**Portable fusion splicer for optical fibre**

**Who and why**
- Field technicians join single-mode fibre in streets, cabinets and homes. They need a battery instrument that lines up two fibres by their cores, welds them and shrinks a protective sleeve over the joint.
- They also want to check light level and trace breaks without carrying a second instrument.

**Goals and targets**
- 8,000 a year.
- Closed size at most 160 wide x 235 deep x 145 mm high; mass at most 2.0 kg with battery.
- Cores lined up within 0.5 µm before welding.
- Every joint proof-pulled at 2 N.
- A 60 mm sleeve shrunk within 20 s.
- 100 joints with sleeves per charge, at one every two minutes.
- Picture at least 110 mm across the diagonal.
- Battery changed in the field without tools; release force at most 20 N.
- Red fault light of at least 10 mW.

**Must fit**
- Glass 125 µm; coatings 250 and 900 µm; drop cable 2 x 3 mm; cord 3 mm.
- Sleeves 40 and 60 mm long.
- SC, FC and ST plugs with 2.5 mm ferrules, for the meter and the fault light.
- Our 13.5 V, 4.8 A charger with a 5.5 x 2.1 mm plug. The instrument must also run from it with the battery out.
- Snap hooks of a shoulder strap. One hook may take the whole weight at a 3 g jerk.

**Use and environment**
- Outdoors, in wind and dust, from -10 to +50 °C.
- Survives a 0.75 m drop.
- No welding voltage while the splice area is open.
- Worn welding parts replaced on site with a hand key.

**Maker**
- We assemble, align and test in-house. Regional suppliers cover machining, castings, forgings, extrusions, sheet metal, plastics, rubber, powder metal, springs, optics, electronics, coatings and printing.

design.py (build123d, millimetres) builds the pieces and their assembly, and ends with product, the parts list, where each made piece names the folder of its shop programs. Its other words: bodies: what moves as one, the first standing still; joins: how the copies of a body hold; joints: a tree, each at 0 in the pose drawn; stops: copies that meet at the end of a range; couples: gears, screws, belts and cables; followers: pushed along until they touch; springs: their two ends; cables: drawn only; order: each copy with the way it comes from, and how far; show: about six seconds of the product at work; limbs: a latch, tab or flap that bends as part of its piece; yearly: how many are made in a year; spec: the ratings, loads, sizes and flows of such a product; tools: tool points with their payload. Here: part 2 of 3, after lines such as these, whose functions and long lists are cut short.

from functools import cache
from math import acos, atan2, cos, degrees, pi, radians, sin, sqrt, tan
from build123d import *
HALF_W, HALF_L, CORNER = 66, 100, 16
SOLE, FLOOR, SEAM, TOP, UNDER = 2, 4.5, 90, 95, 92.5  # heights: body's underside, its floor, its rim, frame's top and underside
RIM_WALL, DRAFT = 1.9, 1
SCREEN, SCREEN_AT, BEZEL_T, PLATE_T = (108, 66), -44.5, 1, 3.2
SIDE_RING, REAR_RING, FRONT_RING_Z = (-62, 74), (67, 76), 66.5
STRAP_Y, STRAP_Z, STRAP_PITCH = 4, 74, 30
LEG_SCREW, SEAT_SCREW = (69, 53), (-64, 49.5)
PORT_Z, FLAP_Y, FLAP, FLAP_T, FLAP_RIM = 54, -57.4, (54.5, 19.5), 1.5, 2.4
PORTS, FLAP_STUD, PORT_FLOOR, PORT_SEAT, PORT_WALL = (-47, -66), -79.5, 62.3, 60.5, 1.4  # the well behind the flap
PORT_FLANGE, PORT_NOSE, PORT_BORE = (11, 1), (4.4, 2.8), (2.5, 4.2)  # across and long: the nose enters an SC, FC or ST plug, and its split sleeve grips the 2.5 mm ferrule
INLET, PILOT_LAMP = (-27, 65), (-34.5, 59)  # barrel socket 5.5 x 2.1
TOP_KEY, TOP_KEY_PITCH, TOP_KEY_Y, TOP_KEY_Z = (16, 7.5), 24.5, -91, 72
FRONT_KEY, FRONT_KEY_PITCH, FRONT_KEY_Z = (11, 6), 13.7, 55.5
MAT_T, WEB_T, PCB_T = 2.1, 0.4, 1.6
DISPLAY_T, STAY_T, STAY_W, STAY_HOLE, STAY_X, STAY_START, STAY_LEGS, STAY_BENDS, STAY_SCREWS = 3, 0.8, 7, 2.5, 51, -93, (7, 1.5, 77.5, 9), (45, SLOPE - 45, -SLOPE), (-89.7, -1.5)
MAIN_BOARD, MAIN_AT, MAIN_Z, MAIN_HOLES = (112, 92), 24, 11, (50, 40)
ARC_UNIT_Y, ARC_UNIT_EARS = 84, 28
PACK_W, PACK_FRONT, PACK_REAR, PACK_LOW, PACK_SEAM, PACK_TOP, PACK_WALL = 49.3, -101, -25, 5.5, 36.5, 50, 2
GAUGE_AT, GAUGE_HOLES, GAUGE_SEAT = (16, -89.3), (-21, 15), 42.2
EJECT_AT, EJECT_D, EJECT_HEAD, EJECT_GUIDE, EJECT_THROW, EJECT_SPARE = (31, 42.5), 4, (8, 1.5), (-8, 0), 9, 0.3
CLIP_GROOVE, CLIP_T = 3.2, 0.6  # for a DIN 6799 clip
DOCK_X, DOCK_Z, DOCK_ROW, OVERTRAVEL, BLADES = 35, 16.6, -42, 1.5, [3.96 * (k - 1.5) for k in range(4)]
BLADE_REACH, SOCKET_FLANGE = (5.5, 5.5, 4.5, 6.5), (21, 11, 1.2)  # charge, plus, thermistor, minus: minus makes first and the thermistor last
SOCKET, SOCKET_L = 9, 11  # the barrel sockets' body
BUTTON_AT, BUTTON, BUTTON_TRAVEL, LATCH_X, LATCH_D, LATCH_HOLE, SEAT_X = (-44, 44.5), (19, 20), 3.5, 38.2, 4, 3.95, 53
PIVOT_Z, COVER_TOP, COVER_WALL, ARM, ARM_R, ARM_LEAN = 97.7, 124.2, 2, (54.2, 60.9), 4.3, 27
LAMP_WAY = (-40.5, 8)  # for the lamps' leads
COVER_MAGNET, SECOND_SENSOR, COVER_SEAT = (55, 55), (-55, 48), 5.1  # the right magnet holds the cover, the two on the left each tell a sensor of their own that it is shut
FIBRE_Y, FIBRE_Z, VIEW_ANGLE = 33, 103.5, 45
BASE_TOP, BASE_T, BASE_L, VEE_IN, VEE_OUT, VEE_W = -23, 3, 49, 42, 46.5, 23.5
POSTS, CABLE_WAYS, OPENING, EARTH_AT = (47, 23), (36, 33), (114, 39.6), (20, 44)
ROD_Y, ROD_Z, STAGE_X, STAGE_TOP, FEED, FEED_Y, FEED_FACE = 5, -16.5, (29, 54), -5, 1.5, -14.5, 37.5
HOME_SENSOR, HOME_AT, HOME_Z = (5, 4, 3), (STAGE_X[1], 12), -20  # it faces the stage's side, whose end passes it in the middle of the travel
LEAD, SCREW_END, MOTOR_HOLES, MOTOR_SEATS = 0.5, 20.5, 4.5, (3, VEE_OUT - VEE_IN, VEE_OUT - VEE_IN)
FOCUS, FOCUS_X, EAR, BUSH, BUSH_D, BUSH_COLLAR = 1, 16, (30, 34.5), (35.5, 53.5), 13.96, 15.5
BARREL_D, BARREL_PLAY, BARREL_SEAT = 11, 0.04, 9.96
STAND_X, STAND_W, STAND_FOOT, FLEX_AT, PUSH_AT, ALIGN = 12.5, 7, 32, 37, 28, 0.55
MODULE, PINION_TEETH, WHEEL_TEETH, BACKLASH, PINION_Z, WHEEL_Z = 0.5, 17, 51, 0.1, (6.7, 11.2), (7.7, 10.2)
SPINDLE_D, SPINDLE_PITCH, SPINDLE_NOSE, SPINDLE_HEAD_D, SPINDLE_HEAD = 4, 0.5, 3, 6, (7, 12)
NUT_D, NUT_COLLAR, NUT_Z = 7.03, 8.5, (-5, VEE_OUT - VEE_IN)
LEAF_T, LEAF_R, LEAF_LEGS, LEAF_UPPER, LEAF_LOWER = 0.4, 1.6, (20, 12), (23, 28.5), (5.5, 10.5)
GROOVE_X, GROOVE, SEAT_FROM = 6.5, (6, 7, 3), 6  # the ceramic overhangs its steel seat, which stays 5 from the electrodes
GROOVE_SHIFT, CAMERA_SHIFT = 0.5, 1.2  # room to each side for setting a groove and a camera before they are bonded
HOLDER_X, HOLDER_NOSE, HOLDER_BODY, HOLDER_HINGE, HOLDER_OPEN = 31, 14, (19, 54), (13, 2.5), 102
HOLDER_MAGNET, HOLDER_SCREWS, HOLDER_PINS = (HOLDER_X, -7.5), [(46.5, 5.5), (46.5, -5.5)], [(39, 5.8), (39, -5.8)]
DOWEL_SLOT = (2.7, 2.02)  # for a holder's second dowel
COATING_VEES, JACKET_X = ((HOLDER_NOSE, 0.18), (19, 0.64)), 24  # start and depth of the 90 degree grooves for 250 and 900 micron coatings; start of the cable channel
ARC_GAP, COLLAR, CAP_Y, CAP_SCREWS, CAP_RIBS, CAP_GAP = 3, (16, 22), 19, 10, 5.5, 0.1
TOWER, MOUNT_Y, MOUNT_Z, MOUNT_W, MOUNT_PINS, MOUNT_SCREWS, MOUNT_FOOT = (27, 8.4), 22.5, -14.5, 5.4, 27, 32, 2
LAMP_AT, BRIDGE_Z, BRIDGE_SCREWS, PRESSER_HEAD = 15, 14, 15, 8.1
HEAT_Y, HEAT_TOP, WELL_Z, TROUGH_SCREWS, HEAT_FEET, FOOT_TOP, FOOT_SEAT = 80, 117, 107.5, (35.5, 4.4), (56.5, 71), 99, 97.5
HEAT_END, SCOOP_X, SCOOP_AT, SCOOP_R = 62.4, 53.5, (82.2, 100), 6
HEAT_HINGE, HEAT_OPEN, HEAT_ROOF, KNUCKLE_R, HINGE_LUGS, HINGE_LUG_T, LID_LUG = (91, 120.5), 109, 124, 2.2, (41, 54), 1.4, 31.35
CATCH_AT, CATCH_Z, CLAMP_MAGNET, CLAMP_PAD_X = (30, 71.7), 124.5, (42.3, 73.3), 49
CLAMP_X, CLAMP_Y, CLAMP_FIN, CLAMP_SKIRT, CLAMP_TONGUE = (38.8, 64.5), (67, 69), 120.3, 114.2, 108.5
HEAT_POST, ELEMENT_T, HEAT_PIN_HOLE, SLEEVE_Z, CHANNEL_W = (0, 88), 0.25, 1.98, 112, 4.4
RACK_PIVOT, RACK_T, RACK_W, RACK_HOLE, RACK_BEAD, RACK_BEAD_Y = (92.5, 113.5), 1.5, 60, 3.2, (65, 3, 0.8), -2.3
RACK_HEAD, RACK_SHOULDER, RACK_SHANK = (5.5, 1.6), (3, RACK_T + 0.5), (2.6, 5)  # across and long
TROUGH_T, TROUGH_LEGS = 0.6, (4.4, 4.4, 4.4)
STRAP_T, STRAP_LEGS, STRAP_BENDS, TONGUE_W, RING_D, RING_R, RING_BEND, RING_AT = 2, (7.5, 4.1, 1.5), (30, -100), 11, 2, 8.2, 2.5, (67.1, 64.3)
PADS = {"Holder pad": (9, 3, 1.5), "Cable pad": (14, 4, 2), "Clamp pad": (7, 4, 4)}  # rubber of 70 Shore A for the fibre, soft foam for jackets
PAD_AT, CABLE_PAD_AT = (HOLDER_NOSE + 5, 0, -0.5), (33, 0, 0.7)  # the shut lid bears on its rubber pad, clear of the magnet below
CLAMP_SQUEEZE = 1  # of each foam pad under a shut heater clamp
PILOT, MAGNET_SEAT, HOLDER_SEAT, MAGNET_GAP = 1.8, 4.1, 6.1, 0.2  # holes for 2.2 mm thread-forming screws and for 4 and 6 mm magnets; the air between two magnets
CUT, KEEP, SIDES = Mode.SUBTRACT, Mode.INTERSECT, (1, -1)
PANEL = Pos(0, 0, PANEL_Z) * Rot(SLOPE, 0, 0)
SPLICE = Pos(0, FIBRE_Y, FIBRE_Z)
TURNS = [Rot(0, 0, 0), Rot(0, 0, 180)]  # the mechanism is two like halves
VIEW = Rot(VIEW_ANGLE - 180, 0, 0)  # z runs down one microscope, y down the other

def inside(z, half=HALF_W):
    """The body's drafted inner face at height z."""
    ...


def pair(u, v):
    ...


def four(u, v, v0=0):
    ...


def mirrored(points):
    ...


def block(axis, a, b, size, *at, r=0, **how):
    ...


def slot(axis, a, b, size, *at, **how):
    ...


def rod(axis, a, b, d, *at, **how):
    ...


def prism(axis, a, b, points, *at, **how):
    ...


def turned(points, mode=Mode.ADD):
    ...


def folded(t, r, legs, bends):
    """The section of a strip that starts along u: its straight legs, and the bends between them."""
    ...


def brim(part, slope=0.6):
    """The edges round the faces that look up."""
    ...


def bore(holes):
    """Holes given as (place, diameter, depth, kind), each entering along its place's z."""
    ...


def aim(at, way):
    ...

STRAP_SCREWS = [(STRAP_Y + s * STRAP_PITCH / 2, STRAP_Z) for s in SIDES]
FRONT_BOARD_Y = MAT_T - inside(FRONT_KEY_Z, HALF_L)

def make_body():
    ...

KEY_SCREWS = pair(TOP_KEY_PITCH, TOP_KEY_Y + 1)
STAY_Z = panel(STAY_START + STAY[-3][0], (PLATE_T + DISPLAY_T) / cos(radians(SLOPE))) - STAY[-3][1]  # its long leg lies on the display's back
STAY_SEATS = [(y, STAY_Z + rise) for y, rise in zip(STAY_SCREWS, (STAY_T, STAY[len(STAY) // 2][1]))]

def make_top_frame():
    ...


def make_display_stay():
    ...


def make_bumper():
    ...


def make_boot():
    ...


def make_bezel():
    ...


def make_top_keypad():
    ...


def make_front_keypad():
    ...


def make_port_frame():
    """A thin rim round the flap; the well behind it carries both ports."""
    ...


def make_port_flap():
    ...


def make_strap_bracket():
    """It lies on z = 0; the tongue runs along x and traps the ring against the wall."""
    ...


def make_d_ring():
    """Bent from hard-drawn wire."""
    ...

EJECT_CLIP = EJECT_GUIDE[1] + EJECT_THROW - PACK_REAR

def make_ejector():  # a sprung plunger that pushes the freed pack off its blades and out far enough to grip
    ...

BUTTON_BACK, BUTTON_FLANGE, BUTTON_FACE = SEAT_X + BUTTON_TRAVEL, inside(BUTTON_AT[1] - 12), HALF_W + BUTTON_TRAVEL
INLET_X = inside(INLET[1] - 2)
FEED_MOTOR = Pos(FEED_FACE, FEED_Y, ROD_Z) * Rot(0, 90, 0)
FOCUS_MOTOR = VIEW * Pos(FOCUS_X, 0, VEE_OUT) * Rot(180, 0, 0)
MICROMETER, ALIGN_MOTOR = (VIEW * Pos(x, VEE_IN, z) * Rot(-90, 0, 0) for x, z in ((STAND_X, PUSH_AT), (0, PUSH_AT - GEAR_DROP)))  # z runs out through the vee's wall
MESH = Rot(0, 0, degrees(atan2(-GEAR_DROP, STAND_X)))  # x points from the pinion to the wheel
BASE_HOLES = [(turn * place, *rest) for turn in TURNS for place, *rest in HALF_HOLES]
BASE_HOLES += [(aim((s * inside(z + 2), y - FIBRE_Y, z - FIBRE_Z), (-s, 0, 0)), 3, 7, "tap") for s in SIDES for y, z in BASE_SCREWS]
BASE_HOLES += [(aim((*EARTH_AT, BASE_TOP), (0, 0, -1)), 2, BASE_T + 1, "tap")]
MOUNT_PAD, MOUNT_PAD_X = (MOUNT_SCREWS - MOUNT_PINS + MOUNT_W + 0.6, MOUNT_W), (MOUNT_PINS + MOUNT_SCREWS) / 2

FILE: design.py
def make_base(machined=True):
    half, leg_y, low = inside(FIBRE_Z + BASE_TOP), LEG_SCREW[0] - FIBRE_Y - 1, LEG_SCREW[1] - FIBRE_Z - 5
    with BuildPart() as p:
        block("z", BASE_TOP, low, (2 * half, 2 * BASE_L), r=2, draft=DRAFT)
        prism("y", -60, 60, mirrored([(half - 5.4, BASE_TOP - BASE_T, 1.5), (half - 4.6, low - 1)]), mode=CUT)
        prism("x", -70, 70, [(-60, STRAP_Z - FIBRE_Z - 5), (leg_y - 9, STRAP_Z - FIBRE_Z - 5, 3), (leg_y - 4, low - 1), (-60, low - 1)], mode=CUT)  # skirts and legs
        prism("x", -70, 70, [(60, STRAP_Z - FIBRE_Z - 3), (leg_y + 8, STRAP_Z - FIBRE_Z - 3, 3), (leg_y + 6, low - 1), (60, low - 1)], mode=CUT)
        for depth, w, floor, draft, mode in ((VEE_OUT, VEE_W + 3.6, -60, 1, Mode.ADD), (VEE_IN, VEE_W, -56, 2, CUT)):  # the vee that carries the optics
            with BuildPart(mode=mode):
                prism("x", -40, 40, mirrored([(depth * sqrt(2) + BASE_TOP, BASE_TOP), (depth * sqrt(2) + floor, floor, 2)]))
                block("z", BASE_TOP, -62, (2 * w, 120), draft=draft, mode=KEEP)
        block("z", BASE_TOP, ROD_Z + 3.8, (4, 18), *pair(STAGE_X[0] - FEED - 2, 0), *pair(STAGE_X[1] + FEED + 2, 0), draft=1.5)  # lugs for the guide rods
        rod("z", BASE_TOP, UNDER - FIBRE_Z, 6.8, *four(*POSTS), draft=1.5)
        slot("z", BASE_TOP, MOUNT_Z + (0 if machined else 0.4), (MOUNT_PAD[0] + 0.4, MOUNT_W + 0.2), *four(MOUNT_PAD_X, MOUNT_Y), draft=1.5)  # milled pads for the electrode mounts
        rod("z", BASE_TOP - BASE_T, BASE_TOP, 9, *four(*CABLE_WAYS), draft=3, mode=CUT)
        for turn in TURNS:
            block("z", BASE_TOP, HOME_Z, HOME_SENSOR[:2], HOME_AT, r=1, draft=1.5, frame=turn)  # pad for the home sensor
            with BuildPart():  # motor lug, milled on both faces
                block("z", BASE_TOP, ROD_Z + 6.3, (4.2, 10), (FEED_FACE + 1.5, FEED_Y), draft=1.5, frame=turn)
                if machined:
                    block("z", -30, 0, (3, 20), (FEED_FACE + 1.5, FEED_Y), frame=turn, mode=KEEP)
        if machined:
            bore(BASE_HOLES)
    return p.part


STAGE_BODY = mirrored([(8.5, STAGE_TOP, 1), (8.5, ROD_Z - 5, 1)])
STAGE_EAR = [(-8, ROD_Z + 3), (FEED_Y - 3.5, ROD_Z + 3, 2.5), (FEED_Y - 3.5, ROD_Z - 3, 2.5), (-8, ROD_Z - 3)]
# One bore guides the stage; the wider one only keeps it from rolling.
STAGE_HOLES = [*[(aim((STAGE_X[1], s * ROD_Y, ROD_Z), (-1, 0, 0)), d, 26, "ream") for s, d in zip(SIDES, (4.1, 4.04))], (aim((STAGE_X[1], FEED_Y, ROD_Z), (-1, 0, 0)), 3, 6, "tap"),
               (aim((STAGE_X[1], 0, ROD_Z), (-1, 0, 0)), 3.5, 12, "drill"), *[(aim((*at, STAGE_TOP), (0, 0, -1)), 2, 5, "tap") for at in HOLDER_SCREWS],
               *[(aim((*at, STAGE_TOP), (0, 0, -1)), 1.98, 5, "ream") for at in HOLDER_PINS]]


def make_stage(drilled=True):
    with BuildPart() as p:
        prism("x", *STAGE_X, STAGE_BODY)
        prism("x", STAGE_X[1] - 4.5, STAGE_X[1], STAGE_EAR)
        if drilled:
            bore(STAGE_HOLES)
    return p.part


def make_bush():
    with BuildPart() as p:
        turned([(BARREL_D / 2, BUSH[0]), (6.8, BUSH[0]), (BUSH_D / 2, BUSH[0] + 0.6), (BUSH_D / 2, VEE_OUT), (BUSH_COLLAR / 2, VEE_OUT), (BUSH_COLLAR / 2, BUSH[1]), (BARREL_D / 2, BUSH[1])])
    return p.part


BARREL_END = BUSH[1] + FOCUS + 3


def make_barrel():
    r = (BARREL_D - BARREL_PLAY) / 2
    with BuildPart() as p:
        turned([(4, EAR[0] - 1), (4.8, EAR[0] - 1), (BARREL_SEAT / 2, EAR[0] - 0.4), (BARREL_SEAT / 2, EAR[1]), (r, EAR[1]), (r, BUSH[1] + FOCUS), (7.5, BUSH[1] + FOCUS), (7.5, BARREL_END), (4, BARREL_END)])
    return p.part


EAR_D = 16.4
EAR_HOLES = [(aim((0, -EAR_D / 2, sum(EAR) / 2), (0, 1, 0)), 2, 4.5, "tap"), (Pos(0, 0, EAR[0]), 10, 6, "ream"), (Pos(FOCUS_X, 0, EAR[0]), 3, 6, "tap")]


def make_focus_ear(drilled=True):
    with BuildPart() as p:
        rod("z", *EAR, EAR_D)
        slot("z", *EAR, (FOCUS_X + 7, 7), (FOCUS_X / 2, 0))
        if drilled:
            bore(EAR_HOLES)
    return p.part


STAND_HEAD = mirrored([(GROOVE[1] / 2 + GROOVE_SHIFT, -GROOVE[2]), (GROOVE[1] / 2 + GROOVE_SHIFT, -1.5), (5.5, -1.5), (5.5, -5.6, 1)])
STAND_HOLES = [(VIEW * Pos(STAND_X, b, 0), 2, 5.5, "tap") for b in LEAF_UPPER]


def make_groove_stand(drilled=True):
    """A bell crank on a leaf: the micrometer lifts its foot, and the groove moves along one viewing axis."""
    x0, x1 = STAND_X - STAND_W / 2, STAND_X + STAND_W / 2
    with BuildPart() as p:
        prism("x", x0, x1, [(5.5, 0), (STAND_FOOT, 0), (STAND_FOOT, PUSH_AT + 3, 1), (STAND_FOOT - 4.5, PUSH_AT + 3, 1), (STAND_FOOT - 6.5, 5, 2), (2, 5), (2, 3.5)], frame=VIEW)
        prism("x", SEAT_FROM, x1, STAND_HEAD)
        if drilled:
            bore(STAND_HOLES)
    return p.part


def gear(teeth, a, b):
    """Involute teeth of 20 degrees from a to b; one points along x."""
    pitch = MODULE * teeth / 2
    base, radii = pitch * cos(radians(20)), (pitch - 1.25 * MODULE, pitch, pitch + MODULE)
    roll = [tan(acos(base / max(r, base))) - acos(base / max(r, base)) for r in radii]
    half = [degrees((pi * MODULE - BACKLASH) / (4 * pitch) + roll[1] - v) for v in roll]
    sides = [[Vector(r, 0).rotate(Axis.Z, 360 * k / teeth + s * h) for r, h in zip(radii, half)][::-s] for k in range(teeth) for s in (-1, 1)]
    rim = Wire([e for side, after in zip(sides, sides[1:] + sides[:1]) for e in (Edge.make_three_point_arc(*side), Edge.make_line(side[-1], after[0]))])
    add(Pos(0, 0, a) * Solid.extrude(Face(rim), (0, 0, b - a)))


def d_shaft(d, a, b):
    with BuildPart() as p:
        rod("z", a, b, d)
        block("z", a, b, (2, d), (d / 2 + 0.5, 0), mode=CUT)
    return p.part


def make_pinion():
    """Wider than the wheel, which slides along it."""
    with BuildPart() as p:
        gear(PINION_TEETH, *PINION_Z)
        add(d_shaft(2.96, *PINION_Z), mode=CUT)
    return p.part


def make_wheel():
    with BuildPart() as p:
        gear(WHEEL_TEETH, *WHEEL_Z)
        rod("z", WHEEL_Z[1], SPINDLE_HEAD[1], SPINDLE_HEAD_D + 4.5, draft=DRAFT)
        rod("z", *SPINDLE_HEAD, SPINDLE_HEAD_D - 0.08, mode=CUT)
    return p.part


SPINDLE_TIP = STAND_FOOT - VEE_IN
SPINDLE_THREAD = (SPINDLE_TIP + 2.2, SPINDLE_HEAD[0] - 2 * SPINDLE_PITCH)


def spindle(d):
    """Half its section, with the thread d across."""
    nose, head, (start, end), (under, top) = SPINDLE_NOSE / 2, SPINDLE_HEAD_D / 2, SPINDLE_THREAD, SPINDLE_HEAD
    shank = (SPINDLE_D - 0.65 * SPINDLE_PITCH) / 2
    return [(0, SPINDLE_TIP), (nose, SPINDLE_TIP, nose - 0.05), (nose, start - 0.5), (d / 2, start), (d / 2, end), (shank, end + 0.2), (shank, under), (head - 0.3, under), (head, under + 0.3),
            (head, top - 0.5), (head - 0.3, top), (0, top)]


def make_spindle():
    """An M4 x 0.5 screw with a ball end that lifts the stand's foot, and a knurled head for the wheel."""
    with BuildPart() as p:
        turned(spindle(SPINDLE_D))
    return p.part


def make_spindle_nut():
    """The leaf presses its collar on the vee's wall, and keeps the thread on one flank."""
    with BuildPart() as p:
        turned([(SPINDLE_D / 2, NUT_Z[0]), (NUT_COLLAR / 2, NUT_Z[0]), (NUT_COLLAR / 2, 0), (NUT_D / 2, 0), (NUT_D / 2, NUT_Z[1] - 0.6), (NUT_D / 2 - 0.2, NUT_Z[1]), (SPINDLE_D / 2, NUT_Z[1])])
    return p.part


LEAF_START = VEE_IN - LEAF_R - LEAF_T - LEAF_LEGS[0]
LEAF = VIEW * Pos(STAND_X, LEAF_START, -LEAF_T) * Rot(0, 0, 90)


def make_flexure():
    with BuildPart() as p:
        prism("y", -STAND_W / 2, STAND_W / 2, folded(LEAF_T, LEAF_R, LEAF_LEGS, (90,)))
        rod("z", 0, 1, 2.2, *[(b - LEAF_START, 0) for b in LEAF_UPPER], mode=CUT)
        rod("x", LEAF_LEGS[0], 30, 2.2, *[(0, a + LEAF_T) for a in LEAF_LOWER], mode=CUT)
    return p.part


NOSE_W = 5.4
NOSE_UNDER = [(HOLDER_NOSE, -1.6), (HOLDER_BODY[0] - 1.3, -2), (HOLDER_BODY[0], STAGE_TOP)]  # it reaches over the groove stand

@cache
def make_holder(machined=True):
    """Three in one: coated fibre lies in the nose, tight buffer behind it, and cable in the channel."""
    (y, z), (start, end) = HOLDER_HINGE, HOLDER_BODY
    with BuildPart() as p:
        block("z", STAGE_TOP, 0, (24, 30.5), (HOLDER_X, 3.25), r=2, draft=2)
        block("z", STAGE_TOP, 0, (end - HOLDER_X, 19), ((end + HOLDER_X) / 2, 0), r=2, draft=2)
        with BuildPart():
            prism("y", -5, 5, [*NOSE_UNDER, (start + 1, STAGE_TOP), (start + 1, 0), (HOLDER_NOSE, 0)])
            block("z", STAGE_TOP, 0, (60, NOSE_W + 0.2), draft=2, mode=KEEP)
        prism("x", JACKET_X, end + 1, mirrored([(1.04, -1.5), (1.06, -1.06), (2.62, 0.5)]), mode=CUT)  # centres 2 x 3 drop cable on edge, and 3 mm cord
        block("z", 0, 3, (3.6, 2), *[(end - 2.6, s * 3.4) for s in SIDES], draft=4)
        for s in SIDES:
            prism("x", HOLDER_X + s * 6.3, HOLDER_X + s * 10, [(y - 2.5, 0), (y - 2.2, z + 2.3, 2), (y + 2.2, z + 2.3, 2), (y + 2.5, 0)])
        prism("x", HOLDER_X - 6.3, HOLDER_X + 6.3, [(y + 1.9, 0), (y + 2.9, z + 3), (y + 4.6, z + 3), (y + 4.9, 0)])  # stops the open lid
        rod("x", HOLDER_X - 11, HOLDER_X + 11, 1.98, HOLDER_HINGE, mode=CUT)
        rod("z", 0, -2.4, 4.4, *HOLDER_SCREWS, draft=2, mode=CUT)
        rod("z", 0, STAGE_TOP, 2.3, *HOLDER_SCREWS, mode=CUT)
        rod("z", 0, -3, HOLDER_SEAT, HOLDER_MAGNET, mode=CUT)
        if machined:
            rod("z", 0, STAGE_TOP, DOWEL_SLOT[1], HOLDER_PINS[0], mode=CUT)
            slot("z", 0, STAGE_TOP, DOWEL_SLOT, frame=Pos(*HOLDER_PINS[1]) * Rot(0, 0, 90), mode=CUT)
            for x, depth in COATING_VEES:
                prism("x", x, JACKET_X, [(0, -depth), (depth + 1, 1), (-depth - 1, 1)], mode=CUT)
    return p.part


def make_left_holder():
    return make_holder().mirror(Plane.YZ)


@cache
def make_holder_lid():
    (y, z), (length, width, t) = HOLDER_HINGE, PADS["Cable pad"]
    with BuildPart() as p:
        block("z", 1, z + KNUCKLE_R, (22, 24), (HOLDER_X, y - 15.5), r=3, draft=3)
        block("z", 1, 3.2, (10, NOSE_W), PAD_AT[:2], r=1, draft=3)  # the nose grips the fibre 6.5 from the presser
        prism("x", HOLDER_X - 6, HOLDER_X + 6, [(y - 5, 1), (y - 2, 1), (y - 1.6, z - KNUCKLE_R), (y + KNUCKLE_R, z - KNUCKLE_R, 2.1), (y + KNUCKLE_R, z + KNUCKLE_R, 2.1), (y - 5, z + KNUCKLE_R)])
        block("z", 1, CABLE_PAD_AT[2] + t, (length + 0.6, width + 0.6), CABLE_PAD_AT[:2], r=1, draft=3, mode=CUT)
        block("z", 1, 1.9, (21, 3.6), (JACKET_X + 10, 0), draft=3, mode=CUT)  # clears a 3 mm jacket
        rod("z", 1, MAGNET_GAP, 8.6, HOLDER_MAGNET, draft=3)
        rod("z", MAGNET_GAP, MAGNET_GAP + 3, HOLDER_SEAT, HOLDER_MAGNET, mode=CUT)
        rod("x", HOLDER_X - 7, HOLDER_X + 7, 2.15, HOLDER_HINGE, mode=CUT)
    return p.part


def make_left_holder_lid():
    return make_holder_lid().mirror(Plane.YZ)


def make_pad(name):
    with BuildPart() as p:
        block("z", 0, PADS[name][2], PADS[name][:2], r=0.8)
    return p.part


def make_deck():
    z = TOP - FIBRE_Z
    with BuildPart() as p:
        block("z", z, z + 2, (119, 52), r=3)
        block("z", z, z + 2, (34, 32), r=2, mode=CUT)
        block("z", z, z + 2, (TOWER[0] + 0.4, 2 * CAP_Y + TOWER[1] + 0.4), r=2, mode=CUT)
        block("z", z, z + 2, (STAGE_X[1] - STAGE_X[0] + 2 * FEED + 1, 18), *pair(sum(STAGE_X) / 2, 0), r=1, mode=CUT)
        rod("z", z, z + 2, 3.4, *four(*POSTS), mode=CUT)
        rod("z", z, z + 2, 6, (LAMP_WAY[0], LAMP_WAY[1] - FIBRE_Y), mode=CUT)
        rod("z", z, z + 2, MAGNET_SEAT, (SECOND_SENSOR[0], SECOND_SENSOR[1] - FIBRE_Y), mode=CUT)
        for d, at in zip((COVER_SEAT, MAGNET_SEAT), pair(COVER_MAGNET[0], COVER_MAGNET[1] - FIBRE_Y)):
            rod("z", z, z + 2, d, at, mode=CUT)
    return p.part


CAP_T, COLLAR_D = 4.5, 4
MOUNT_UNDER = [(10, -3.5), (21, MOUNT_Z)]  # clear of the objective and the groove stand


def make_electrode_mount():
    """A bridge over the optics, pinned to the base; the electrode's collar lies in its vee."""
    vee, seat = COLLAR_D / sqrt(2), (MOUNT_Y - MOUNT_W / 2, MOUNT_Y + MOUNT_W / 2)
    with BuildPart() as p:
        block("z", MOUNT_Z, 0, TOWER, (0, CAP_Y), r=2, draft=0.5)
        prism("x", -20, 20, [*MOUNT_UNDER, (10, MOUNT_Z)], mode=CUT)
        block("z", MOUNT_Z, MOUNT_Z + 4, (2 * MOUNT_PINS - 4, seat[1] - MOUNT_UNDER[1][0]), (0, (seat[1] + MOUNT_UNDER[1][0]) / 2), draft=DRAFT)
        slot("z", MOUNT_Z, MOUNT_Z + MOUNT_FOOT, MOUNT_PAD, *pair(MOUNT_PAD_X, MOUNT_Y))
        block("z", MOUNT_Z, -6.6, (TOWER[0] - 3.6, TOWER[1] - 3.4), (0, CAP_Y), r=1, draft=DRAFT, mode=CUT)
        block("z", -6.6, -4.6, (7, TOWER[1] - 3.8), (0, CAP_Y), r=1, draft=DRAFT, mode=CUT)
        prism("y", COLLAR[0], COLLAR[1] + 0.1, [(0, -vee), (vee, 0), (-vee, 0)], mode=CUT)
        rod("y", 10, COLLAR[0], 2.4, mode=CUT)
        rod("z", -7, 0, 2.6, (0, CAP_Y), mode=CUT)  # for the sprung contact
        block("z", 0, -2, (1.8, 12), *pair(CAP_RIBS, CAP_Y), mode=CUT)
        rod("z", 0, -5, 3, *pair(CAP_SCREWS, CAP_Y), mode=CUT)  # blind, for M2 inserts
        rod("z", MOUNT_Z, 0, 2.4, *pair(MOUNT_SCREWS, MOUNT_Y), mode=CUT)
        rod("z", MOUNT_Z, 0, 2.03, (MOUNT_PINS, MOUNT_Y), mode=CUT)
        slot("z", MOUNT_Z, 0, (2.5, 2.03), (-MOUNT_PINS, MOUNT_Y), mode=CUT)
    return p.part


def make_electrode_cap():
    """It bears on the collar, clear of the mount; its ribs make the creepage to the screws 10 mm."""
    with BuildPart() as p:
        block("z", CAP_GAP, CAP_T, (TOWER[0] - 0.3, TOWER[1] + 0.4), (0, CAP_Y), r=2, draft=3)
        block("z", CAP_GAP, -1.8, (1.3, TOWER[1] + 0.2), *pair(CAP_RIBS, CAP_Y), draft=2)
        block("z", CAP_GAP, COLLAR_D / 2, (COLLAR_D + 0.4, COLLAR[1] - COLLAR[0] + 0.4), (0, CAP_Y), draft=2, mode=CUT)
        rod("y", 10, COLLAR[0], 2.4, mode=CUT)
        rod("z", 0, CAP_T, 2.4, *pair(CAP_SCREWS, CAP_Y), mode=CUT)
    return p.part


# Sleeve heater
HEAT_REAR, CHANNEL_Z = RACK_PIVOT[0] + 3, SLEEVE_Z + CLAMP_SQUEEZE - PADS["Clamp pad"][2]
CLAMP_FRONT = Pos(CLAMP_X[0], CLAMP_Y[0]) * Rot(0, 0, degrees(atan2(CLAMP_Y[1] - CLAMP_Y[0], CLAMP_X[1] - CLAMP_X[0])))  # x runs along a clamp's front face
HINGE_ROOM = [(85.6, 107), (86.6, 119), (88.6, HEAT_ROOF - 1.8), (110, HEAT_ROOF - 1.8), (110, 107)]


@cache
def heater_form(w=0):
    """The heater's outer shape with a deep scoop in each end, or the room w inside it."""
    with BuildPart() as p:
        prism("z", TOP, HEAT_TOP - w, mirrored([(30, 67.6 + w, 20), (HEAT_END - w, 72.7 + 0.85 * w, 4.5 - w), (HEAT_END - w, HEAT_REAR + 0.2 - w, 15 - w)]), draft=DRAFT)
        if w:
            fillet(brim(p.part), w / 2)
        with BuildPart(mode=CUT):
            block("z", HEAT_TOP + 1, SCOOP_AT[1] - w, (30, 60), *pair(SCOOP_X - w + 15, HEAT_Y), draft=DRAFT)
            if not w:
                prism("x", -70, 70, mirrored([(SCOOP_R + 0.2, 20), (SCOOP_R - 0.1, 0, SCOOP_R - 0.2)]), SCOOP_AT, mode=KEEP)
    return p.part


def make_heater_body():
    y, z = HEAT_HINGE
    screws, magnets = pair(TROUGH_SCREWS[0], HEAT_Y + TROUGH_SCREWS[1]), pair(*CLAMP_MAGNET)
    with BuildPart() as p:
        add(heater_form())
        for s in SIDES:
            prism("z", TOP, FOOT_TOP, [(s * u, *rest) for u, *rest in ((52, 73), (52.3, 66.8, 2.5), (63.2, 67.3, 6), (62, 81), (56, 81))], draft=DRAFT)  # foot
            prism("z", TOP, CLAMP_TONGUE - 0.3, [(s * u, v) for u, v in ((39, 67.8), (53, 68.9), (53, 72), (39, 70))], draft=DRAFT)  # pad under the clamp
            block("z", HEAT_TOP, RACK_PIVOT[1], (14, 5.4), (s * (RACK_W - 7), HEAT_REAR - 2.9))  # wing and lug for the rack
            rod("x", s * 48, s * RACK_W, 5.2, RACK_PIVOT)
            rod("x", s * (RACK_W - RACK_SHANK[1] - 0.6), s * 61, RACK_SHANK[0] - 0.04, RACK_PIVOT, mode=CUT)
        rod("z", HEAT_TOP, FOOT_SEAT, 5.4, *pair(*HEAT_FEET), draft=DRAFT, mode=CUT)  # flute over each foot's screw
        add(heater_form(2), mode=CUT)
        # a post for the third screw, the well for the trough, channels for the cable and its pads, seats for magnets and sensor, and hinge lugs
        rod("z", HEAT_TOP - 1, TOP, 5.2, HEAT_POST, draft=DRAFT)
        rod("z", TOP, TOP + 9, PILOT, HEAT_POST, mode=CUT)
        block("z", HEAT_TOP - 1, WELL_Z - 2, (82, 13), (0, HEAT_Y), r=2, draft=DRAFT)
        block("z", HEAT_TOP - 1, CHANNEL_Z - 2, (2 * SCOOP_X - 2, CHANNEL_W + 4), (0, HEAT_Y), draft=DRAFT)
        block("z", HEAT_TOP - 1, SLEEVE_Z - 1, (10, 4), *pair(CLAMP_PAD_X - 1.2, HEAT_Y - 4.5), draft=DRAFT)
        block("z", HEAT_TOP - 1, WELL_Z, (11, 11), *screws, r=2, draft=DRAFT)
        block("z", HEAT_TOP, WELL_Z + 2, (78, 9), (0, HEAT_Y), r=1, draft=DRAFT, mode=CUT)
        block("z", HEAT_TOP, WELL_Z + 2, (7.4, 6.6), *screws, r=1, draft=DRAFT, mode=CUT)
        block("z", HEAT_TOP, WELL_Z, (TROUGH_L, 8), (0, HEAT_Y), mode=CUT)
        block("z", HEAT_TOP, CHANNEL_Z, (18, CHANNEL_W + 0.3), *pair(47, HEAT_Y), draft=DRAFT, mode=CUT)
        for s in SIDES:  # the clamp's pad swings in over this slope
            prism("x", s * (CLAMP_PAD_X - 3.9), s * (SCOOP_X + 1), [(HEAT_Y - 2, SLEEVE_Z - CLAMP_SQUEEZE - 1), (HEAT_Y - 5.4, HEAT_TOP), (HEAT_Y - 2, HEAT_TOP)], mode=CUT)
        rod("z", WELL_Z, WELL_Z - 4, 5, *screws, draft=DRAFT)
        rod("z", HEAT_TOP, 100, PILOT, *screws, mode=CUT)
        slot("z", HEAT_TOP, 100, (8, 3), (0, HEAT_Y), mode=CUT)
        rod("z", HEAT_TOP, CATCH_Z - 0.1, 6.6, *pair(*CATCH_AT), draft=DRAFT)
        rod("z", CATCH_Z - 0.1, CATCH_Z - 2.1, MAGNET_SEAT, *pair(*CATCH_AT), mode=CUT)
        rod("z", HEAT_TOP - 3, CATCH_Z - 3.6, 3, *pair(*CATCH_AT), draft=DRAFT, mode=CUT)
        rod("z", HEAT_TOP, CATCH_Z, 2.2, pair(*CATCH_AT)[1], mode=CUT)
        rod("z", HEAT_TOP - 1, HEAT_TOP - 3.4, 6.4, *magnets)
        rod("z", HEAT_TOP, HEAT_TOP - 2, MAGNET_SEAT, *magnets, mode=CUT)
        for x, t in ((LID_LUG, 2.8), *[(x, HINGE_LUG_T) for x in HINGE_LUGS]):
            for s in SIDES:
                prism("x", s * (x - t / 2), s * (x + t / 2), [(y - 2.3, HEAT_TOP), (y - 2.1, z + 2.1, 2), (y + 2.1, z + 2.1, 2), (y + 2.3, HEAT_TOP)])
        rod("x", -60, 60, HEAT_PIN_HOLE, HEAT_HINGE, mode=CUT)
        rod("z", TOP, FOOT_TOP, 2.5, *pair(*HEAT_FEET), mode=CUT)
    return p.part


TROUGH_L, TROUGH_TAB, TROUGH_SLOT = 62, 6, (3, 2.3)


def gutter(length, t, r, leg, z=0):
    """A strip folded to a U along x, its underside at z."""
    base = TROUGH_LEGS[1]
    prism("x", -length / 2, length / 2, [(v - base / 2 - r - t, z + leg + r + t - u, *corner) for u, v, *corner in folded(t, r, (leg, base, leg), (90, 90))])


def make_trough():  # for 40 and 60 mm sleeves; its screws stand beside the cable's way, and the left one lets it grow
    (leg, base, _), (x, y) = TROUGH_LEGS, TROUGH_SCREWS
    with BuildPart() as p:
        gutter(TROUGH_L, TROUGH_T, TROUGH_T, leg)
        block("z", 0, TROUGH_T, (2 * x + TROUGH_TAB, base))
        block("z", 0, TROUGH_T, (TROUGH_TAB, 5.4), *pair(x, y), r=0.5)
        block("z", 0, TROUGH_T, (TROUGH_TAB, y), *pair(x, y / 2))
        rod("z", 0, 1, TROUGH_SLOT[1], (x, y), mode=CUT)
        slot("z", 0, 1, TROUGH_SLOT, (-x, y), mode=CUT)
    return p.part


def roof(slope, w=0):
    """The side view of the heater's lid or clamps: a slope in front, and a flat behind it."""
    return [(60, 100), *[(y, z - w, *r) for y, z, *r in slope], (HEAT_HINGE[0] + 2.5 + w, HEAT_ROOF - w), (HEAT_HINGE[0] + 2.5 + w, 100)]


LID_SLOPE, CLAMP_SLOPE = [(60, 128.3), (70.5, 128.3, 8), (80, HEAT_ROOF, 20)], [(60, 132), (77.2, HEAT_ROOF, 40)]


def knuckle(a, b):
    y, z = HEAT_HINGE
    prism("x", a, b, [(y - KNUCKLE_R - 0.1, HEAT_ROOF - 1), (y - KNUCKLE_R, z - KNUCKLE_R, 2), (y + KNUCKLE_R, z - KNUCKLE_R, 2), (y + KNUCKLE_R + 0.1, HEAT_ROOF - 1)])
    rod("x", a, b, 2.2, HEAT_HINGE, mode=CUT)


@cache
def lid_form(w=0):
    with BuildPart() as p:
        block("z", HEAT_TOP, 130, (77 - 2 * w, 40), (0, 86.2 + w), r=2.5 - w, draft=DRAFT)
        prism("x", -40, 40, roof(LID_SLOPE, w), mode=KEEP)
        block("z", 130, 120 - w, (39 + 2 * w, 14 + 2 * w), (0, 66), r=2 + w, draft=2, mode=CUT)  # finger scoop
        if w > 1:
            fillet([e for e in brim(p.part) if e.center().Z > 121 and e.center().Y < 94], w / 3)
    return p.part


CATCH_WINDOWS = [(130, z, (10.8, length), *pair(CATCH_AT[0], CATCH_AT[1] + 4.5 - length / 2)) for z, length in ((CATCH_Z, 11), (CATCH_Z - 2, 5))]  # a ledge in front, open behind


def make_heater_lid():
    with BuildPart() as p:
        add(lid_form())
        add(lid_form(1.8), mode=CUT)
        prism("x", -40, 40, HINGE_ROOM, mode=CUT)
        block("z", 120, 130, (3.3, 8), *pair(LID_LUG, HEAT_HINGE[0] + 0.9), mode=CUT)  # the pin is carried on both sides of the knuckle
        for window in CATCH_WINDOWS:
            block("z", *window, draft=3, mode=CUT)
        for s in SIDES:
            knuckle(s * 33, s * 38)
    return p.part


def make_lid_catch():
    with BuildPart() as p:
        block("z", 0, 4, (10, 9), (0, -0.9), r=0.8, draft=0.6)
        block("z", 4, 4.6, (1.2, 5), *pair(2.2, -0.8), draft=10)
        prism("x", -6, 6, [(-1.5, 5), (4, 2.6), (4, 5)], mode=CUT)  # it follows the lid's slope
        rod("z", 0, 2, MAGNET_SEAT, mode=CUT)
    return p.part


@cache
def clamp_form(w=0):
    (inner, outer), (front, corner) = CLAMP_X, CLAMP_Y
    edge = [(inner - w, front + 0.85 * w), (outer - w, corner + 0.85 * w, 5.5 - w), (outer - w, HEAT_HINGE[0] + 2.5 + 3 * w, 6), (inner - w, HEAT_HINGE[0] + 2.5 + 3 * w)]
    with BuildPart() as p:
        if w:
            prism("z", CLAMP_TONGUE - 1, 132, edge, draft=0.5)
        else:
            prism("z", CLAMP_FIN, 132, edge, draft=DRAFT)
            prism("z", CLAMP_FIN, CLAMP_TONGUE, edge, draft=DRAFT)
        prism("x", 30, 70, roof(CLAMP_SLOPE, w), mode=KEEP)
        fillet([e for e in brim(p.part) if e.center().X > inner + 1 and e.center().Y < HEAT_HINGE[0] - 3 + 9 * (w > 0)], 0.7)
    return p.part


@cache
def make_right_clamp():
    (near, far), gap = HINGE_LUGS, HINGE_LUG_T / 2 + 0.2
    with BuildPart() as p:
        add(clamp_form())
        with BuildPart():  # finger fin
            prism("z", CLAMP_FIN, CLAMP_FIN + 3, [(39.3, 68), (39.4, 64.9, 1), (58.5, 65.3, 9), (63, 71.5), (58, 71.5)], draft=DRAFT)
            prism("x", -1, 30, [(-5, CLAMP_FIN), (-5, CLAMP_FIN + 0.9), (-1.5, CLAMP_FIN + 1.2, 3), (0.6, CLAMP_FIN + 2.4), (6, CLAMP_FIN + 2.4), (6, CLAMP_FIN)], frame=CLAMP_FRONT, mode=KEEP)
        block("y", 0.8, -0.8, (11.5, 7.5), (7.7, 114.2), r=0.9, draft=10, frame=CLAMP_FRONT)  # raised panel with a slot
        block("y", -0.8, -0.1, (4.8, 1.3), (7.9, 113.4), draft=10, frame=CLAMP_FRONT, mode=CUT)
        add(clamp_form(1.7), mode=CUT)
        prism("y", 60, 100, [(53.3, 100), (53.8, CLAMP_SKIRT, 1), (70, CLAMP_SKIRT), (70, 100)], mode=CUT)  # the cable leaves under the skirt, through the body's scoop
        prism("x", 30, 70, HINGE_ROOM, mode=CUT)
        block("z", 120, 130, (2 * gap, 8), *[(x, HEAT_HINGE[0] + 2.4) for x in HINGE_LUGS], mode=CUT)
        block("z", 120, 130, (8, 1.2), ((near + far) / 2, HEAT_HINGE[0] - 3), mode=CUT)
        knuckle(near + gap, far - gap)
        with BuildPart():  # rib for the pad and boss for the magnet
            block("z", 130, SLEEVE_Z - CLAMP_SQUEEZE + PADS["Clamp pad"][2], (7, 3.2), (CLAMP_PAD_X, HEAT_Y), draft=DRAFT)
            rod("z", 130, HEAT_TOP, 6.8, CLAMP_MAGNET, draft=DRAFT)
            block("z", 130, HEAT_TOP, (4.4, 3), (CLAMP_MAGNET[0], CLAMP_MAGNET[1] - 3.2), draft=DRAFT)
            prism("x", 30, 70, roof(CLAMP_SLOPE, 1), mode=KEEP)
        rod("z", HEAT_TOP, HEAT_TOP + MAGNET_GAP + 2, MAGNET_SEAT, CLAMP_MAGNET, mode=CUT)
        rod("z", HEAT_TOP, 123.8, 3.2, CLAMP_MAGNET, draft=DRAFT, mode=CUT)
    return p.part


def make_left_clamp():
    return make_right_clamp().mirror(Plane.YZ)


RACK_BACK, RACK_LOW, RACK_ARM, RACK_LIP, RACK_LIP_W = 4.5 + RACK_T, 3, 5.5, 11.5, 77
RACK_LEG = HEAT_ROOF - RACK_PIVOT[1] - RACK_T - RACK_LOW
RACK_EAR = [(RACK_BACK - 2 * RACK_T, RACK_LOW + RACK_ARM), (-1, RACK_LOW + RACK_ARM, 1), (-3.5, 2, 2), (-3.5, -3.5, 3), (3, -3.5, 2.5), (RACK_BACK - 2 * RACK_T, RACK_LOW)]


def make_cooling_rack():
    (length, width, rise), under = RACK_BEAD, HEAT_ROOF - RACK_PIVOT[1]
    with BuildPart() as p:
        prism("x", -RACK_LIP_W / 2, RACK_LIP_W / 2, [(RACK_BACK - v, RACK_LOW + u, *r) for u, v, *r in folded(RACK_T, RACK_T, (RACK_LEG, RACK_LIP), (90,))])
        fillet(p.edges().filter_by(Axis.Z).group_by(Axis.Y)[0], 4)
        for z, mode in ((under + RACK_T, Mode.ADD), (under, CUT)):  # pressed bead
            slot("z", z, z + rise, (length + 2 * rise, width + 2 * rise), (0, RACK_BEAD_Y), draft=45, mode=mode)
        for s in SIDES:
            prism("z", RACK_LOW, RACK_LOW + RACK_ARM, [(s * u, RACK_BACK - v, *r) for u, v, *r in folded(RACK_T, RACK_T, (RACK_W - RACK_T, 0.1), (90,))])
            prism("x", s * RACK_W, s * (RACK_W + RACK_T), RACK_EAR)
        rod("x", -70, 70, RACK_HOLE, mode=CUT)
    return p.part


RACK_PIN = [(0, -RACK_SHANK[1]), (RACK_SHANK[0] / 2 - 0.2, -RACK_SHANK[1]), (RACK_SHANK[0] / 2, 0.5 - RACK_SHANK[1]), (RACK_SHANK[0] / 2, 0), (RACK_SHOULDER[0] / 2, 0),
            *[(r / 2, RACK_SHOULDER[1] + z) for r, z in ((RACK_SHOULDER[0], 0), (RACK_HEAD[0], 0), (RACK_HEAD[0], RACK_HEAD[1] - 0.3), (RACK_HEAD[0] - 0.6, RACK_HEAD[1]), (0, RACK_HEAD[1]))]]


def make_rack_pin():
    """Its knurled shank goes into the heater body as far as the shoulder, which sets the wave washer's squeeze."""
    with BuildPart() as p:
        turned(RACK_PIN)
    return p.part

# Circuit boards: outline and holes
BOARDS = {
    "main": (mirrored([(MAIN_BOARD[0] / 2, MAIN_BOARD[1] / 2), (MAIN_BOARD[0] / 2, -MAIN_BOARD[1] / 2)]), four(*MAIN_HOLES), 3.2),
    "top keys": (mirrored([(45, 6.5), (45, -5), (4.6, -5), (4.6, -1.8, 0.6)]), [(x, y - TOP_KEY_Y) for x, y in KEY_SCREWS], 2.4),
    "front keys": (mirrored([(32.4, 7.1), (32.4, -2.5), (29, -2.5, 0.6), (29, -4.8)]), [], 0),
    "gauge": ([(-26, -7.9), (26, -7.9), (26, 6.6), (-26, 6.6)], [(x, 0) for x in GAUGE_HOLES], 2.4)}

def board(name):
    edge, holes, d = BOARDS[name]
    with BuildPart() as p:
        prism("z", 0, PCB_T, edge)
        if holes:
            rod("z", 0, PCB_T, d, *holes, mode=CUT)
    return p.part


def make_main_board():
    with BuildPart() as p:
        add(board("main"))
        rod("z", 0, PCB_T, 1.7, *[(DOCK_X + x, DOCK_ROW) for x in BLADES], mode=CUT)
    return p.part


def make_top_key_board():
    return board("top keys")


def make_front_key_board():
    return board("front keys")


def make_gauge_board():
    return board("gauge")


# Springs: wire, outside diameter, active coils, free and fitted length
SPRINGS = {"Button spring": (0.6, 8, 5, 22, BUTTON_FACE - 2.2 - SEAT_X), "Stage spring": (0.35, 3.2, 15, 18, 12 + FEED + 0.15), "Focus spring": (0.7, 16, 3, 15, VEE_IN - EAR[1]),
           "Presser spring": (0.2, 3.4, 8, 11.3, COVER_TOP - COVER_WALL - FIBRE_Z - PRESSER_HEAD - 1.2), "Ejector spring": (0.6, 6, 16, 35, EJECT_GUIDE[0] - PACK_REAR - EJECT_HEAD[1])}


def make_spring(name):
    wire, outer, _, _, fitted = SPRINGS[name]
    with BuildPart() as p:
        rod("z", 0, fitted, outer)
        rod("z", 0, fitted, outer - 2 * wire, mode=CUT)
    return p.part


# Bought parts
def screw(d, length, head, height, socket=0, point=0.12):
    with BuildPart() as p:
        rim = [(head / 2, height - 0.25), (head / 2 - 0.25, height)] if socket else [(head / 2, 0.45 * height), (0.3 * head, height)]
        turned([(0, -length), (d / 2 - min(point, 0.4) * d, -length), (d / 2, point * d - length), (d / 2, 0), (head / 2, 0), *rim, (0, height)])
        if socket:
            prism("z", height / 2, height, [(socket / sqrt(3) * cos(radians(a)), socket / sqrt(3) * sin(radians(a))) for a in range(0, 360, 60)], mode=CUT)
        else:
            for size in ((head / 2, head / 8), (head / 8, head / 2)):
                block("z", height / 2, height, size, mode=CUT)
    return p.part


def nut(d, flats, height):
    with BuildPart() as p:
        prism("z", 0, height, [(flats / sqrt(3) * cos(radians(a)), flats / sqrt(3) * sin(radians(a))) for a in range(0, 360, 60)])
        rod("z", 0, height, d, mode=CUT)
    return p.part


def round_part(*points):
    with BuildPart() as p:
        turned(list(points))
    return p.part


def disc(d, height, hole=0):
    return round_part((hole / 2, 0), (d / 2, 0), (d / 2, height), (hole / 2, height))


def dowel(d, length):
    return round_part((0, 0), (0.4 * d, 0), (d / 2, 0.1 * d), (d / 2, length - 0.1 * d), (0.4 * d, length), (0, length))


def make_motor():
    with BuildPart() as p:
        block("z", 0, -9, (12, 10), r=1)
        rod("z", -9, -20, 10)
        rod("z", 0, 0.7, 4)
        rod("z", 1, -6, 3.04, mode=CUT)
        rod("z", 0, -4, 1.6, *pair(MOTOR_HOLES, 0), mode=CUT)
    return p.part


def make_align_shaft():
    with BuildPart() as p:
        rod("z", -6, 2, 3)
        add(d_shaft(3, 2, PINION_Z[1] + 0.3))
    return p.part


def make_clip():
    with BuildPart() as p:
        rod("z", 0, CLIP_T, 7)
        rod("z", 0, CLIP_T, CLIP_GROOVE, mode=CUT)
        prism("z", 0, CLIP_T, mirrored([(1.35, 0), (1.35, -1.2), (2.4, -4)]), mode=CUT)
    return p.part


def make_display():
    with BuildPart() as p:
        block("z", -PLATE_T, -PLATE_T - DISPLAY_T, (118, 75), (0, SCREEN_AT - 1.5))
        block("z", -PLATE_T, 0, SCREEN, (0, SCREEN_AT), r=0.5)
    return p.part


def make_v_groove():
    with BuildPart() as p:
        block("z", -GROOVE[2], 0, GROOVE[:2])
        block("z", 0, 1.5, (1.2, GROOVE[1]), (GROOVE[0] / 2 - 0.6, 0))  # its flanks lead the fibre in from 1.6 to either side
        prism("x", -4, 4, [(0, -0.09), (2.09, 2), (-2.09, 2)], mode=CUT)  # 90 degrees, for 125 micron cladding
    return p.part


def make_element():
    with BuildPart() as p:
        gutter(TROUGH_L - 2, ELEMENT_T, 2 * TROUGH_T, TROUGH_LEGS[0] - 1, -ELEMENT_T)
    return p.part


def make_port():
    (flange, t), (nose, length), (ferrule, depth) = PORT_FLANGE, PORT_NOSE, PORT_BORE
    with BuildPart() as p:
        turned([(0, length), (nose / 2, length), (nose / 2, 0), (flange / 2, 0), (flange / 2, -t), (4, -t), (4, -9), (3, -9), (3, -12), (0, -12)])
        rod("z", length, length - depth, ferrule, mode=CUT)
    return p.part


def make_camera():
    with BuildPart() as p:
        block("z", BARREL_END, BARREL_END + 4, (18, 18), r=1)
        rod("z", BARREL_END, BARREL_END - 4, 8 - 2 * CAMERA_SHIFT)  # the sensor's hood, free in the barrel
    return p.part


def make_lamp():
    with BuildPart() as p:
        turned([(0, 0), (1.9, 0), (1.9, 1), (1.5, 1), (1.5, 5.16, 1.45), (0, 5.16)])
        block("z", 0, -4, (0.5, 0.5), *pair(1.25, 0))
    return p.part


def make_socket():
    with BuildPart() as p:
        block("z", 0, -SOCKET_L, (SOCKET, SOCKET), r=1)
        turned([(1.05, 0), (2.9, 0), (2.9, -8), (1.05, -8)], CUT)
        rod("z", 0, -0.5, 3, mode=CUT)
    return p.part


def make_cells():
    with BuildPart() as p:
        places = [(-55.3 + k * 18.3, PACK_LOW + PACK_WALL + 9.2 + n * 18.3) for k in (-1, 0, 1) for n in (0, 1)]
        rod("x", -43.5, 21.5, 18.4, *places)
        block("x", 21.5, 23.5, (46, 28), (-55.3, 26))  # protection board
        block("x", -40, 18, (40, 4), (-55.3, PACK_LOW + PACK_WALL + 2))  # holder
    return p.part


def make_pack_socket():
    with BuildPart() as p:
        block("y", PACK_REAR - 0.4, PACK_REAR - 10, (18, 8), (DOCK_X, DOCK_Z))
        block("y", PACK_REAR - 0.4, PACK_REAR - SOCKET_FLANGE[2], SOCKET_FLANGE[:2], (DOCK_X, DOCK_Z))
        block("y", PACK_REAR - 0.4, PACK_REAR - 8.6, (0.8, 5), *[(DOCK_X + x, DOCK_Z) for x in BLADES], mode=CUT)
        block("y", PACK_REAR - 0.4, PACK_REAR - 1.6, (3, 7.2), *[(DOCK_X + x, DOCK_Z) for x in BLADES], draft=42, mode=CUT)
    return p.part


def make_dock():
    with BuildPart() as p:
        block("y", PACK_REAR + OVERTRAVEL - 0.2, PACK_REAR + 11, (18, 8), (DOCK_X, DOCK_Z))
        for x, reach in zip(BLADES, BLADE_REACH):
            block("y", PACK_REAR + OVERTRAVEL, PACK_REAR - reach, (0.8, 4.6), (DOCK_X + x, DOCK_Z))
        block("z", DOCK_Z, MAIN_Z - 1, (1.1, 1.1), *[(DOCK_X + x, MAIN_AT + DOCK_ROW) for x in BLADES])
    return p.part


def make_arc_unit():
    with BuildPart() as p:
        block("z", 0, 20, (46, 20), r=2)
        block("z", 0, PCB_T, (2 * ARC_UNIT_EARS + 8, 9), r=2)
        rod("z", 0, 2, 3.2, *pair(ARC_UNIT_EARS, 0), mode=CUT)
    return p.part


def brick(*size):
    with BuildPart() as p:
        block("z", 0, size[2], size[:2])
    return p.part


if __name__ == "__main__":
    halves = [SPLICE * turn for turn in TURNS]
    both = lambda x, y, z=0: [SPLICE * Pos(s * x, y, z) for s in SIDES]
    motors = [h * m for m in (FEED_MOTOR, FOCUS_MOTOR) for h in halves]
    wall = lambda s, at, out=0: aim((s * (HALF_W + out), *at), (s, 0, 0))
    over = Rot(180, 0, 0)
    tapping, long_tapping = screw(2.2, 6.5, 4.2, 1.8, point=0.8), screw(2.2, 9.5, 4.2, 1.8, point=0.8)
    board_screw, side_screw, stand_screw = screw(2.9, 8, 5.5, 2.4, point=0.8), screw(3, 8, 5.6, 2.4), screw(2, 4, 3.8, 2, 1.5)
    magnet, washer, lamp = disc(4, 2), disc(7, 0.5, 3.2), make_lamp()
    port, insert, mount_screw = make_port(), disc(3, -4, 2), screw(2, 6, 3.8, 2, 1.5)
    set_screw = round_part((0, -3), (0.75, -3), (1, -2.76), (1, 0), (0.5, 0), (0.5, -1.2), (0, -1.2))
    aligners, micrometers = ([h * place * MESH for h in halves] for place in (ALIGN_MOTOR, MICROMETER))
    ejector = Pos(EJECT_AT[0], PACK_REAR, EJECT_AT[1]) * Rot(-90, 0, 0)
    pivot = lambda x: [aim((s * x, 0, PIVOT_Z), (s, 0, 0)) for s in SIDES]
    electrode = round_part((0, ARC_GAP / 2), (1, ARC_GAP / 2 + 3.7), (1, COLLAR[0]), (COLLAR_D / 2, COLLAR[0]), (COLLAR_D / 2, COLLAR[1]), (0, COLLAR[1]))
    grommet = round_part((3, -1), (5.3, -1), (5.3, 0), (4.4, 0), (4.4, BASE_T), (5.3, BASE_T), (5.3, BASE_T + 1), (3, BASE_T + 1))
    objective = round_part((0, 11.5), (2.8, 11.5), (3.975, 15), (3.975, 38.5), (0, 38.5))  # its nose stays 5 from the electrode
    shaft = round_part((0, -6), (1.5, -6), (1.5, SCREW_END - 0.3), (1.2, SCREW_END), (0, SCREW_END))
    contact = round_part((0, -6), (1.25, -6), (1.25, -2.5), (0.7, -2.5), (0.7, -2), (0, -2))
    socket = make_socket()
    spring = {name: make_spring(name) for name in SPRINGS}
    copies = lambda piece, places: [place * piece for place in places]
    assembly = Compound(children=[
        Location() * make_body(),  # Body-1
        Location() * make_top_frame(),  # Top frame-1
        Location() * make_bumper(),  # Bumper-1
        Location() * make_boot(),  # Boot-1
        PANEL * make_bezel(),  # Bezel-1
        PANEL * make_display(),  # Display-1
        *copies(make_display_stay(), [Pos(s * STAY_X, STAY_START, STAY_Z) * Rot(0, 0, 90) for s in SIDES]),  # Display stay
        *copies(tapping, [Pos(s * STAY_X, y, z - STAY_T) * over for s in SIDES for y, z in STAY_SEATS]),  # Stay screw
        Pos(0, TOP_KEY_Y, TOP_KEY_Z) * make_top_keypad(),  # Top keypad-1
        Pos(0, TOP_KEY_Y, TOP_KEY_Z - MAT_T - PCB_T) * make_top_key_board(),  # Top key board-1
        *copies(tapping, [Pos(*at, TOP_KEY_Z - MAT_T - PCB_T) * over for at in KEY_SCREWS]),  # Key board screw
        Pos(0, FRONT_BOARD_Y - MAT_T, FRONT_KEY_Z) * Rot(90, 0, 0) * make_front_keypad(),  # Front keypad-1
        Pos(0, FRONT_BOARD_Y + PCB_T, FRONT_KEY_Z) * Rot(90, 0, 0) * make_front_key_board(),  # Front key board-1
        *copies(long_tapping, [*[wall(s, SIDE_RING, 1.2) for s in SIDES], aim((0, -HALF_L - 1.2, FRONT_RING_Z), (0, -1, 0))]),  # Frame screw
        *copies(side_screw, [wall(s, REAR_RING, 1.2) for s in SIDES]),  # Bumper screw
        *copies(side_screw, [wall(s, LEG_SCREW) for s in SIDES]),  # Leg screw
        *copies(make_strap_bracket(), [Plane((s * HALF_W, STRAP_Y, STRAP_Z), (0, 0, -1), (s, 0, 0)).location for s in SIDES]),  # Strap bracket
        *copies(screw(3, 10, 5.6, 2.4), [wall(s, at, STRAP_T) for s in SIDES for at in STRAP_SCREWS]),  # Strap screw
        *copies(make_d_ring(), [Pos(s * RING_AT[0], STRAP_Y, RING_AT[1]) for s in SIDES]),  # D-ring
        Location() * make_port_frame(),  # Port frame-1
        Location() * make_port_flap(),  # Port flap-1
        wall(-1, (PORTS[0], PORT_Z), PORT_FLOOR + PORT_FLANGE[1] - HALF_W) * port,  # Meter port-1
        wall(-1, (PORTS[1], PORT_Z), PORT_FLOOR + PORT_FLANGE[1] - HALF_W) * port,  # Locator port-1
        *copies(nut(8, 13, 4), [Pos(-PORT_SEAT, y, PORT_Z) * Rot(0, 90, 0) for y in PORTS]),  # Port nut
        aim((INLET_X, *INLET), (1, 0, 0)) * socket,  # Power socket-1
        aim((inside(PILOT_LAMP[1]) - 1.02, *PILOT_LAMP), (1, 0, 0)) * lamp,  # Pilot lamp-1
        ejector * make_ejector(),  # Ejector-1
        ejector * Pos(0, 0, EJECT_HEAD[1]) * spring["Ejector spring"],  # Ejector spring-1
        ejector * Pos(0, 0, EJECT_CLIP) * make_clip(),  # Ejector clip-1
        Pos(0, MAIN_AT, MAIN_Z) * make_main_board(),  # Main board-1
        Location() * make_dock(),  # Dock connector-1
        Pos(0, ARC_UNIT_Y, MAIN_Z) * make_arc_unit(),  # Arc unit-1
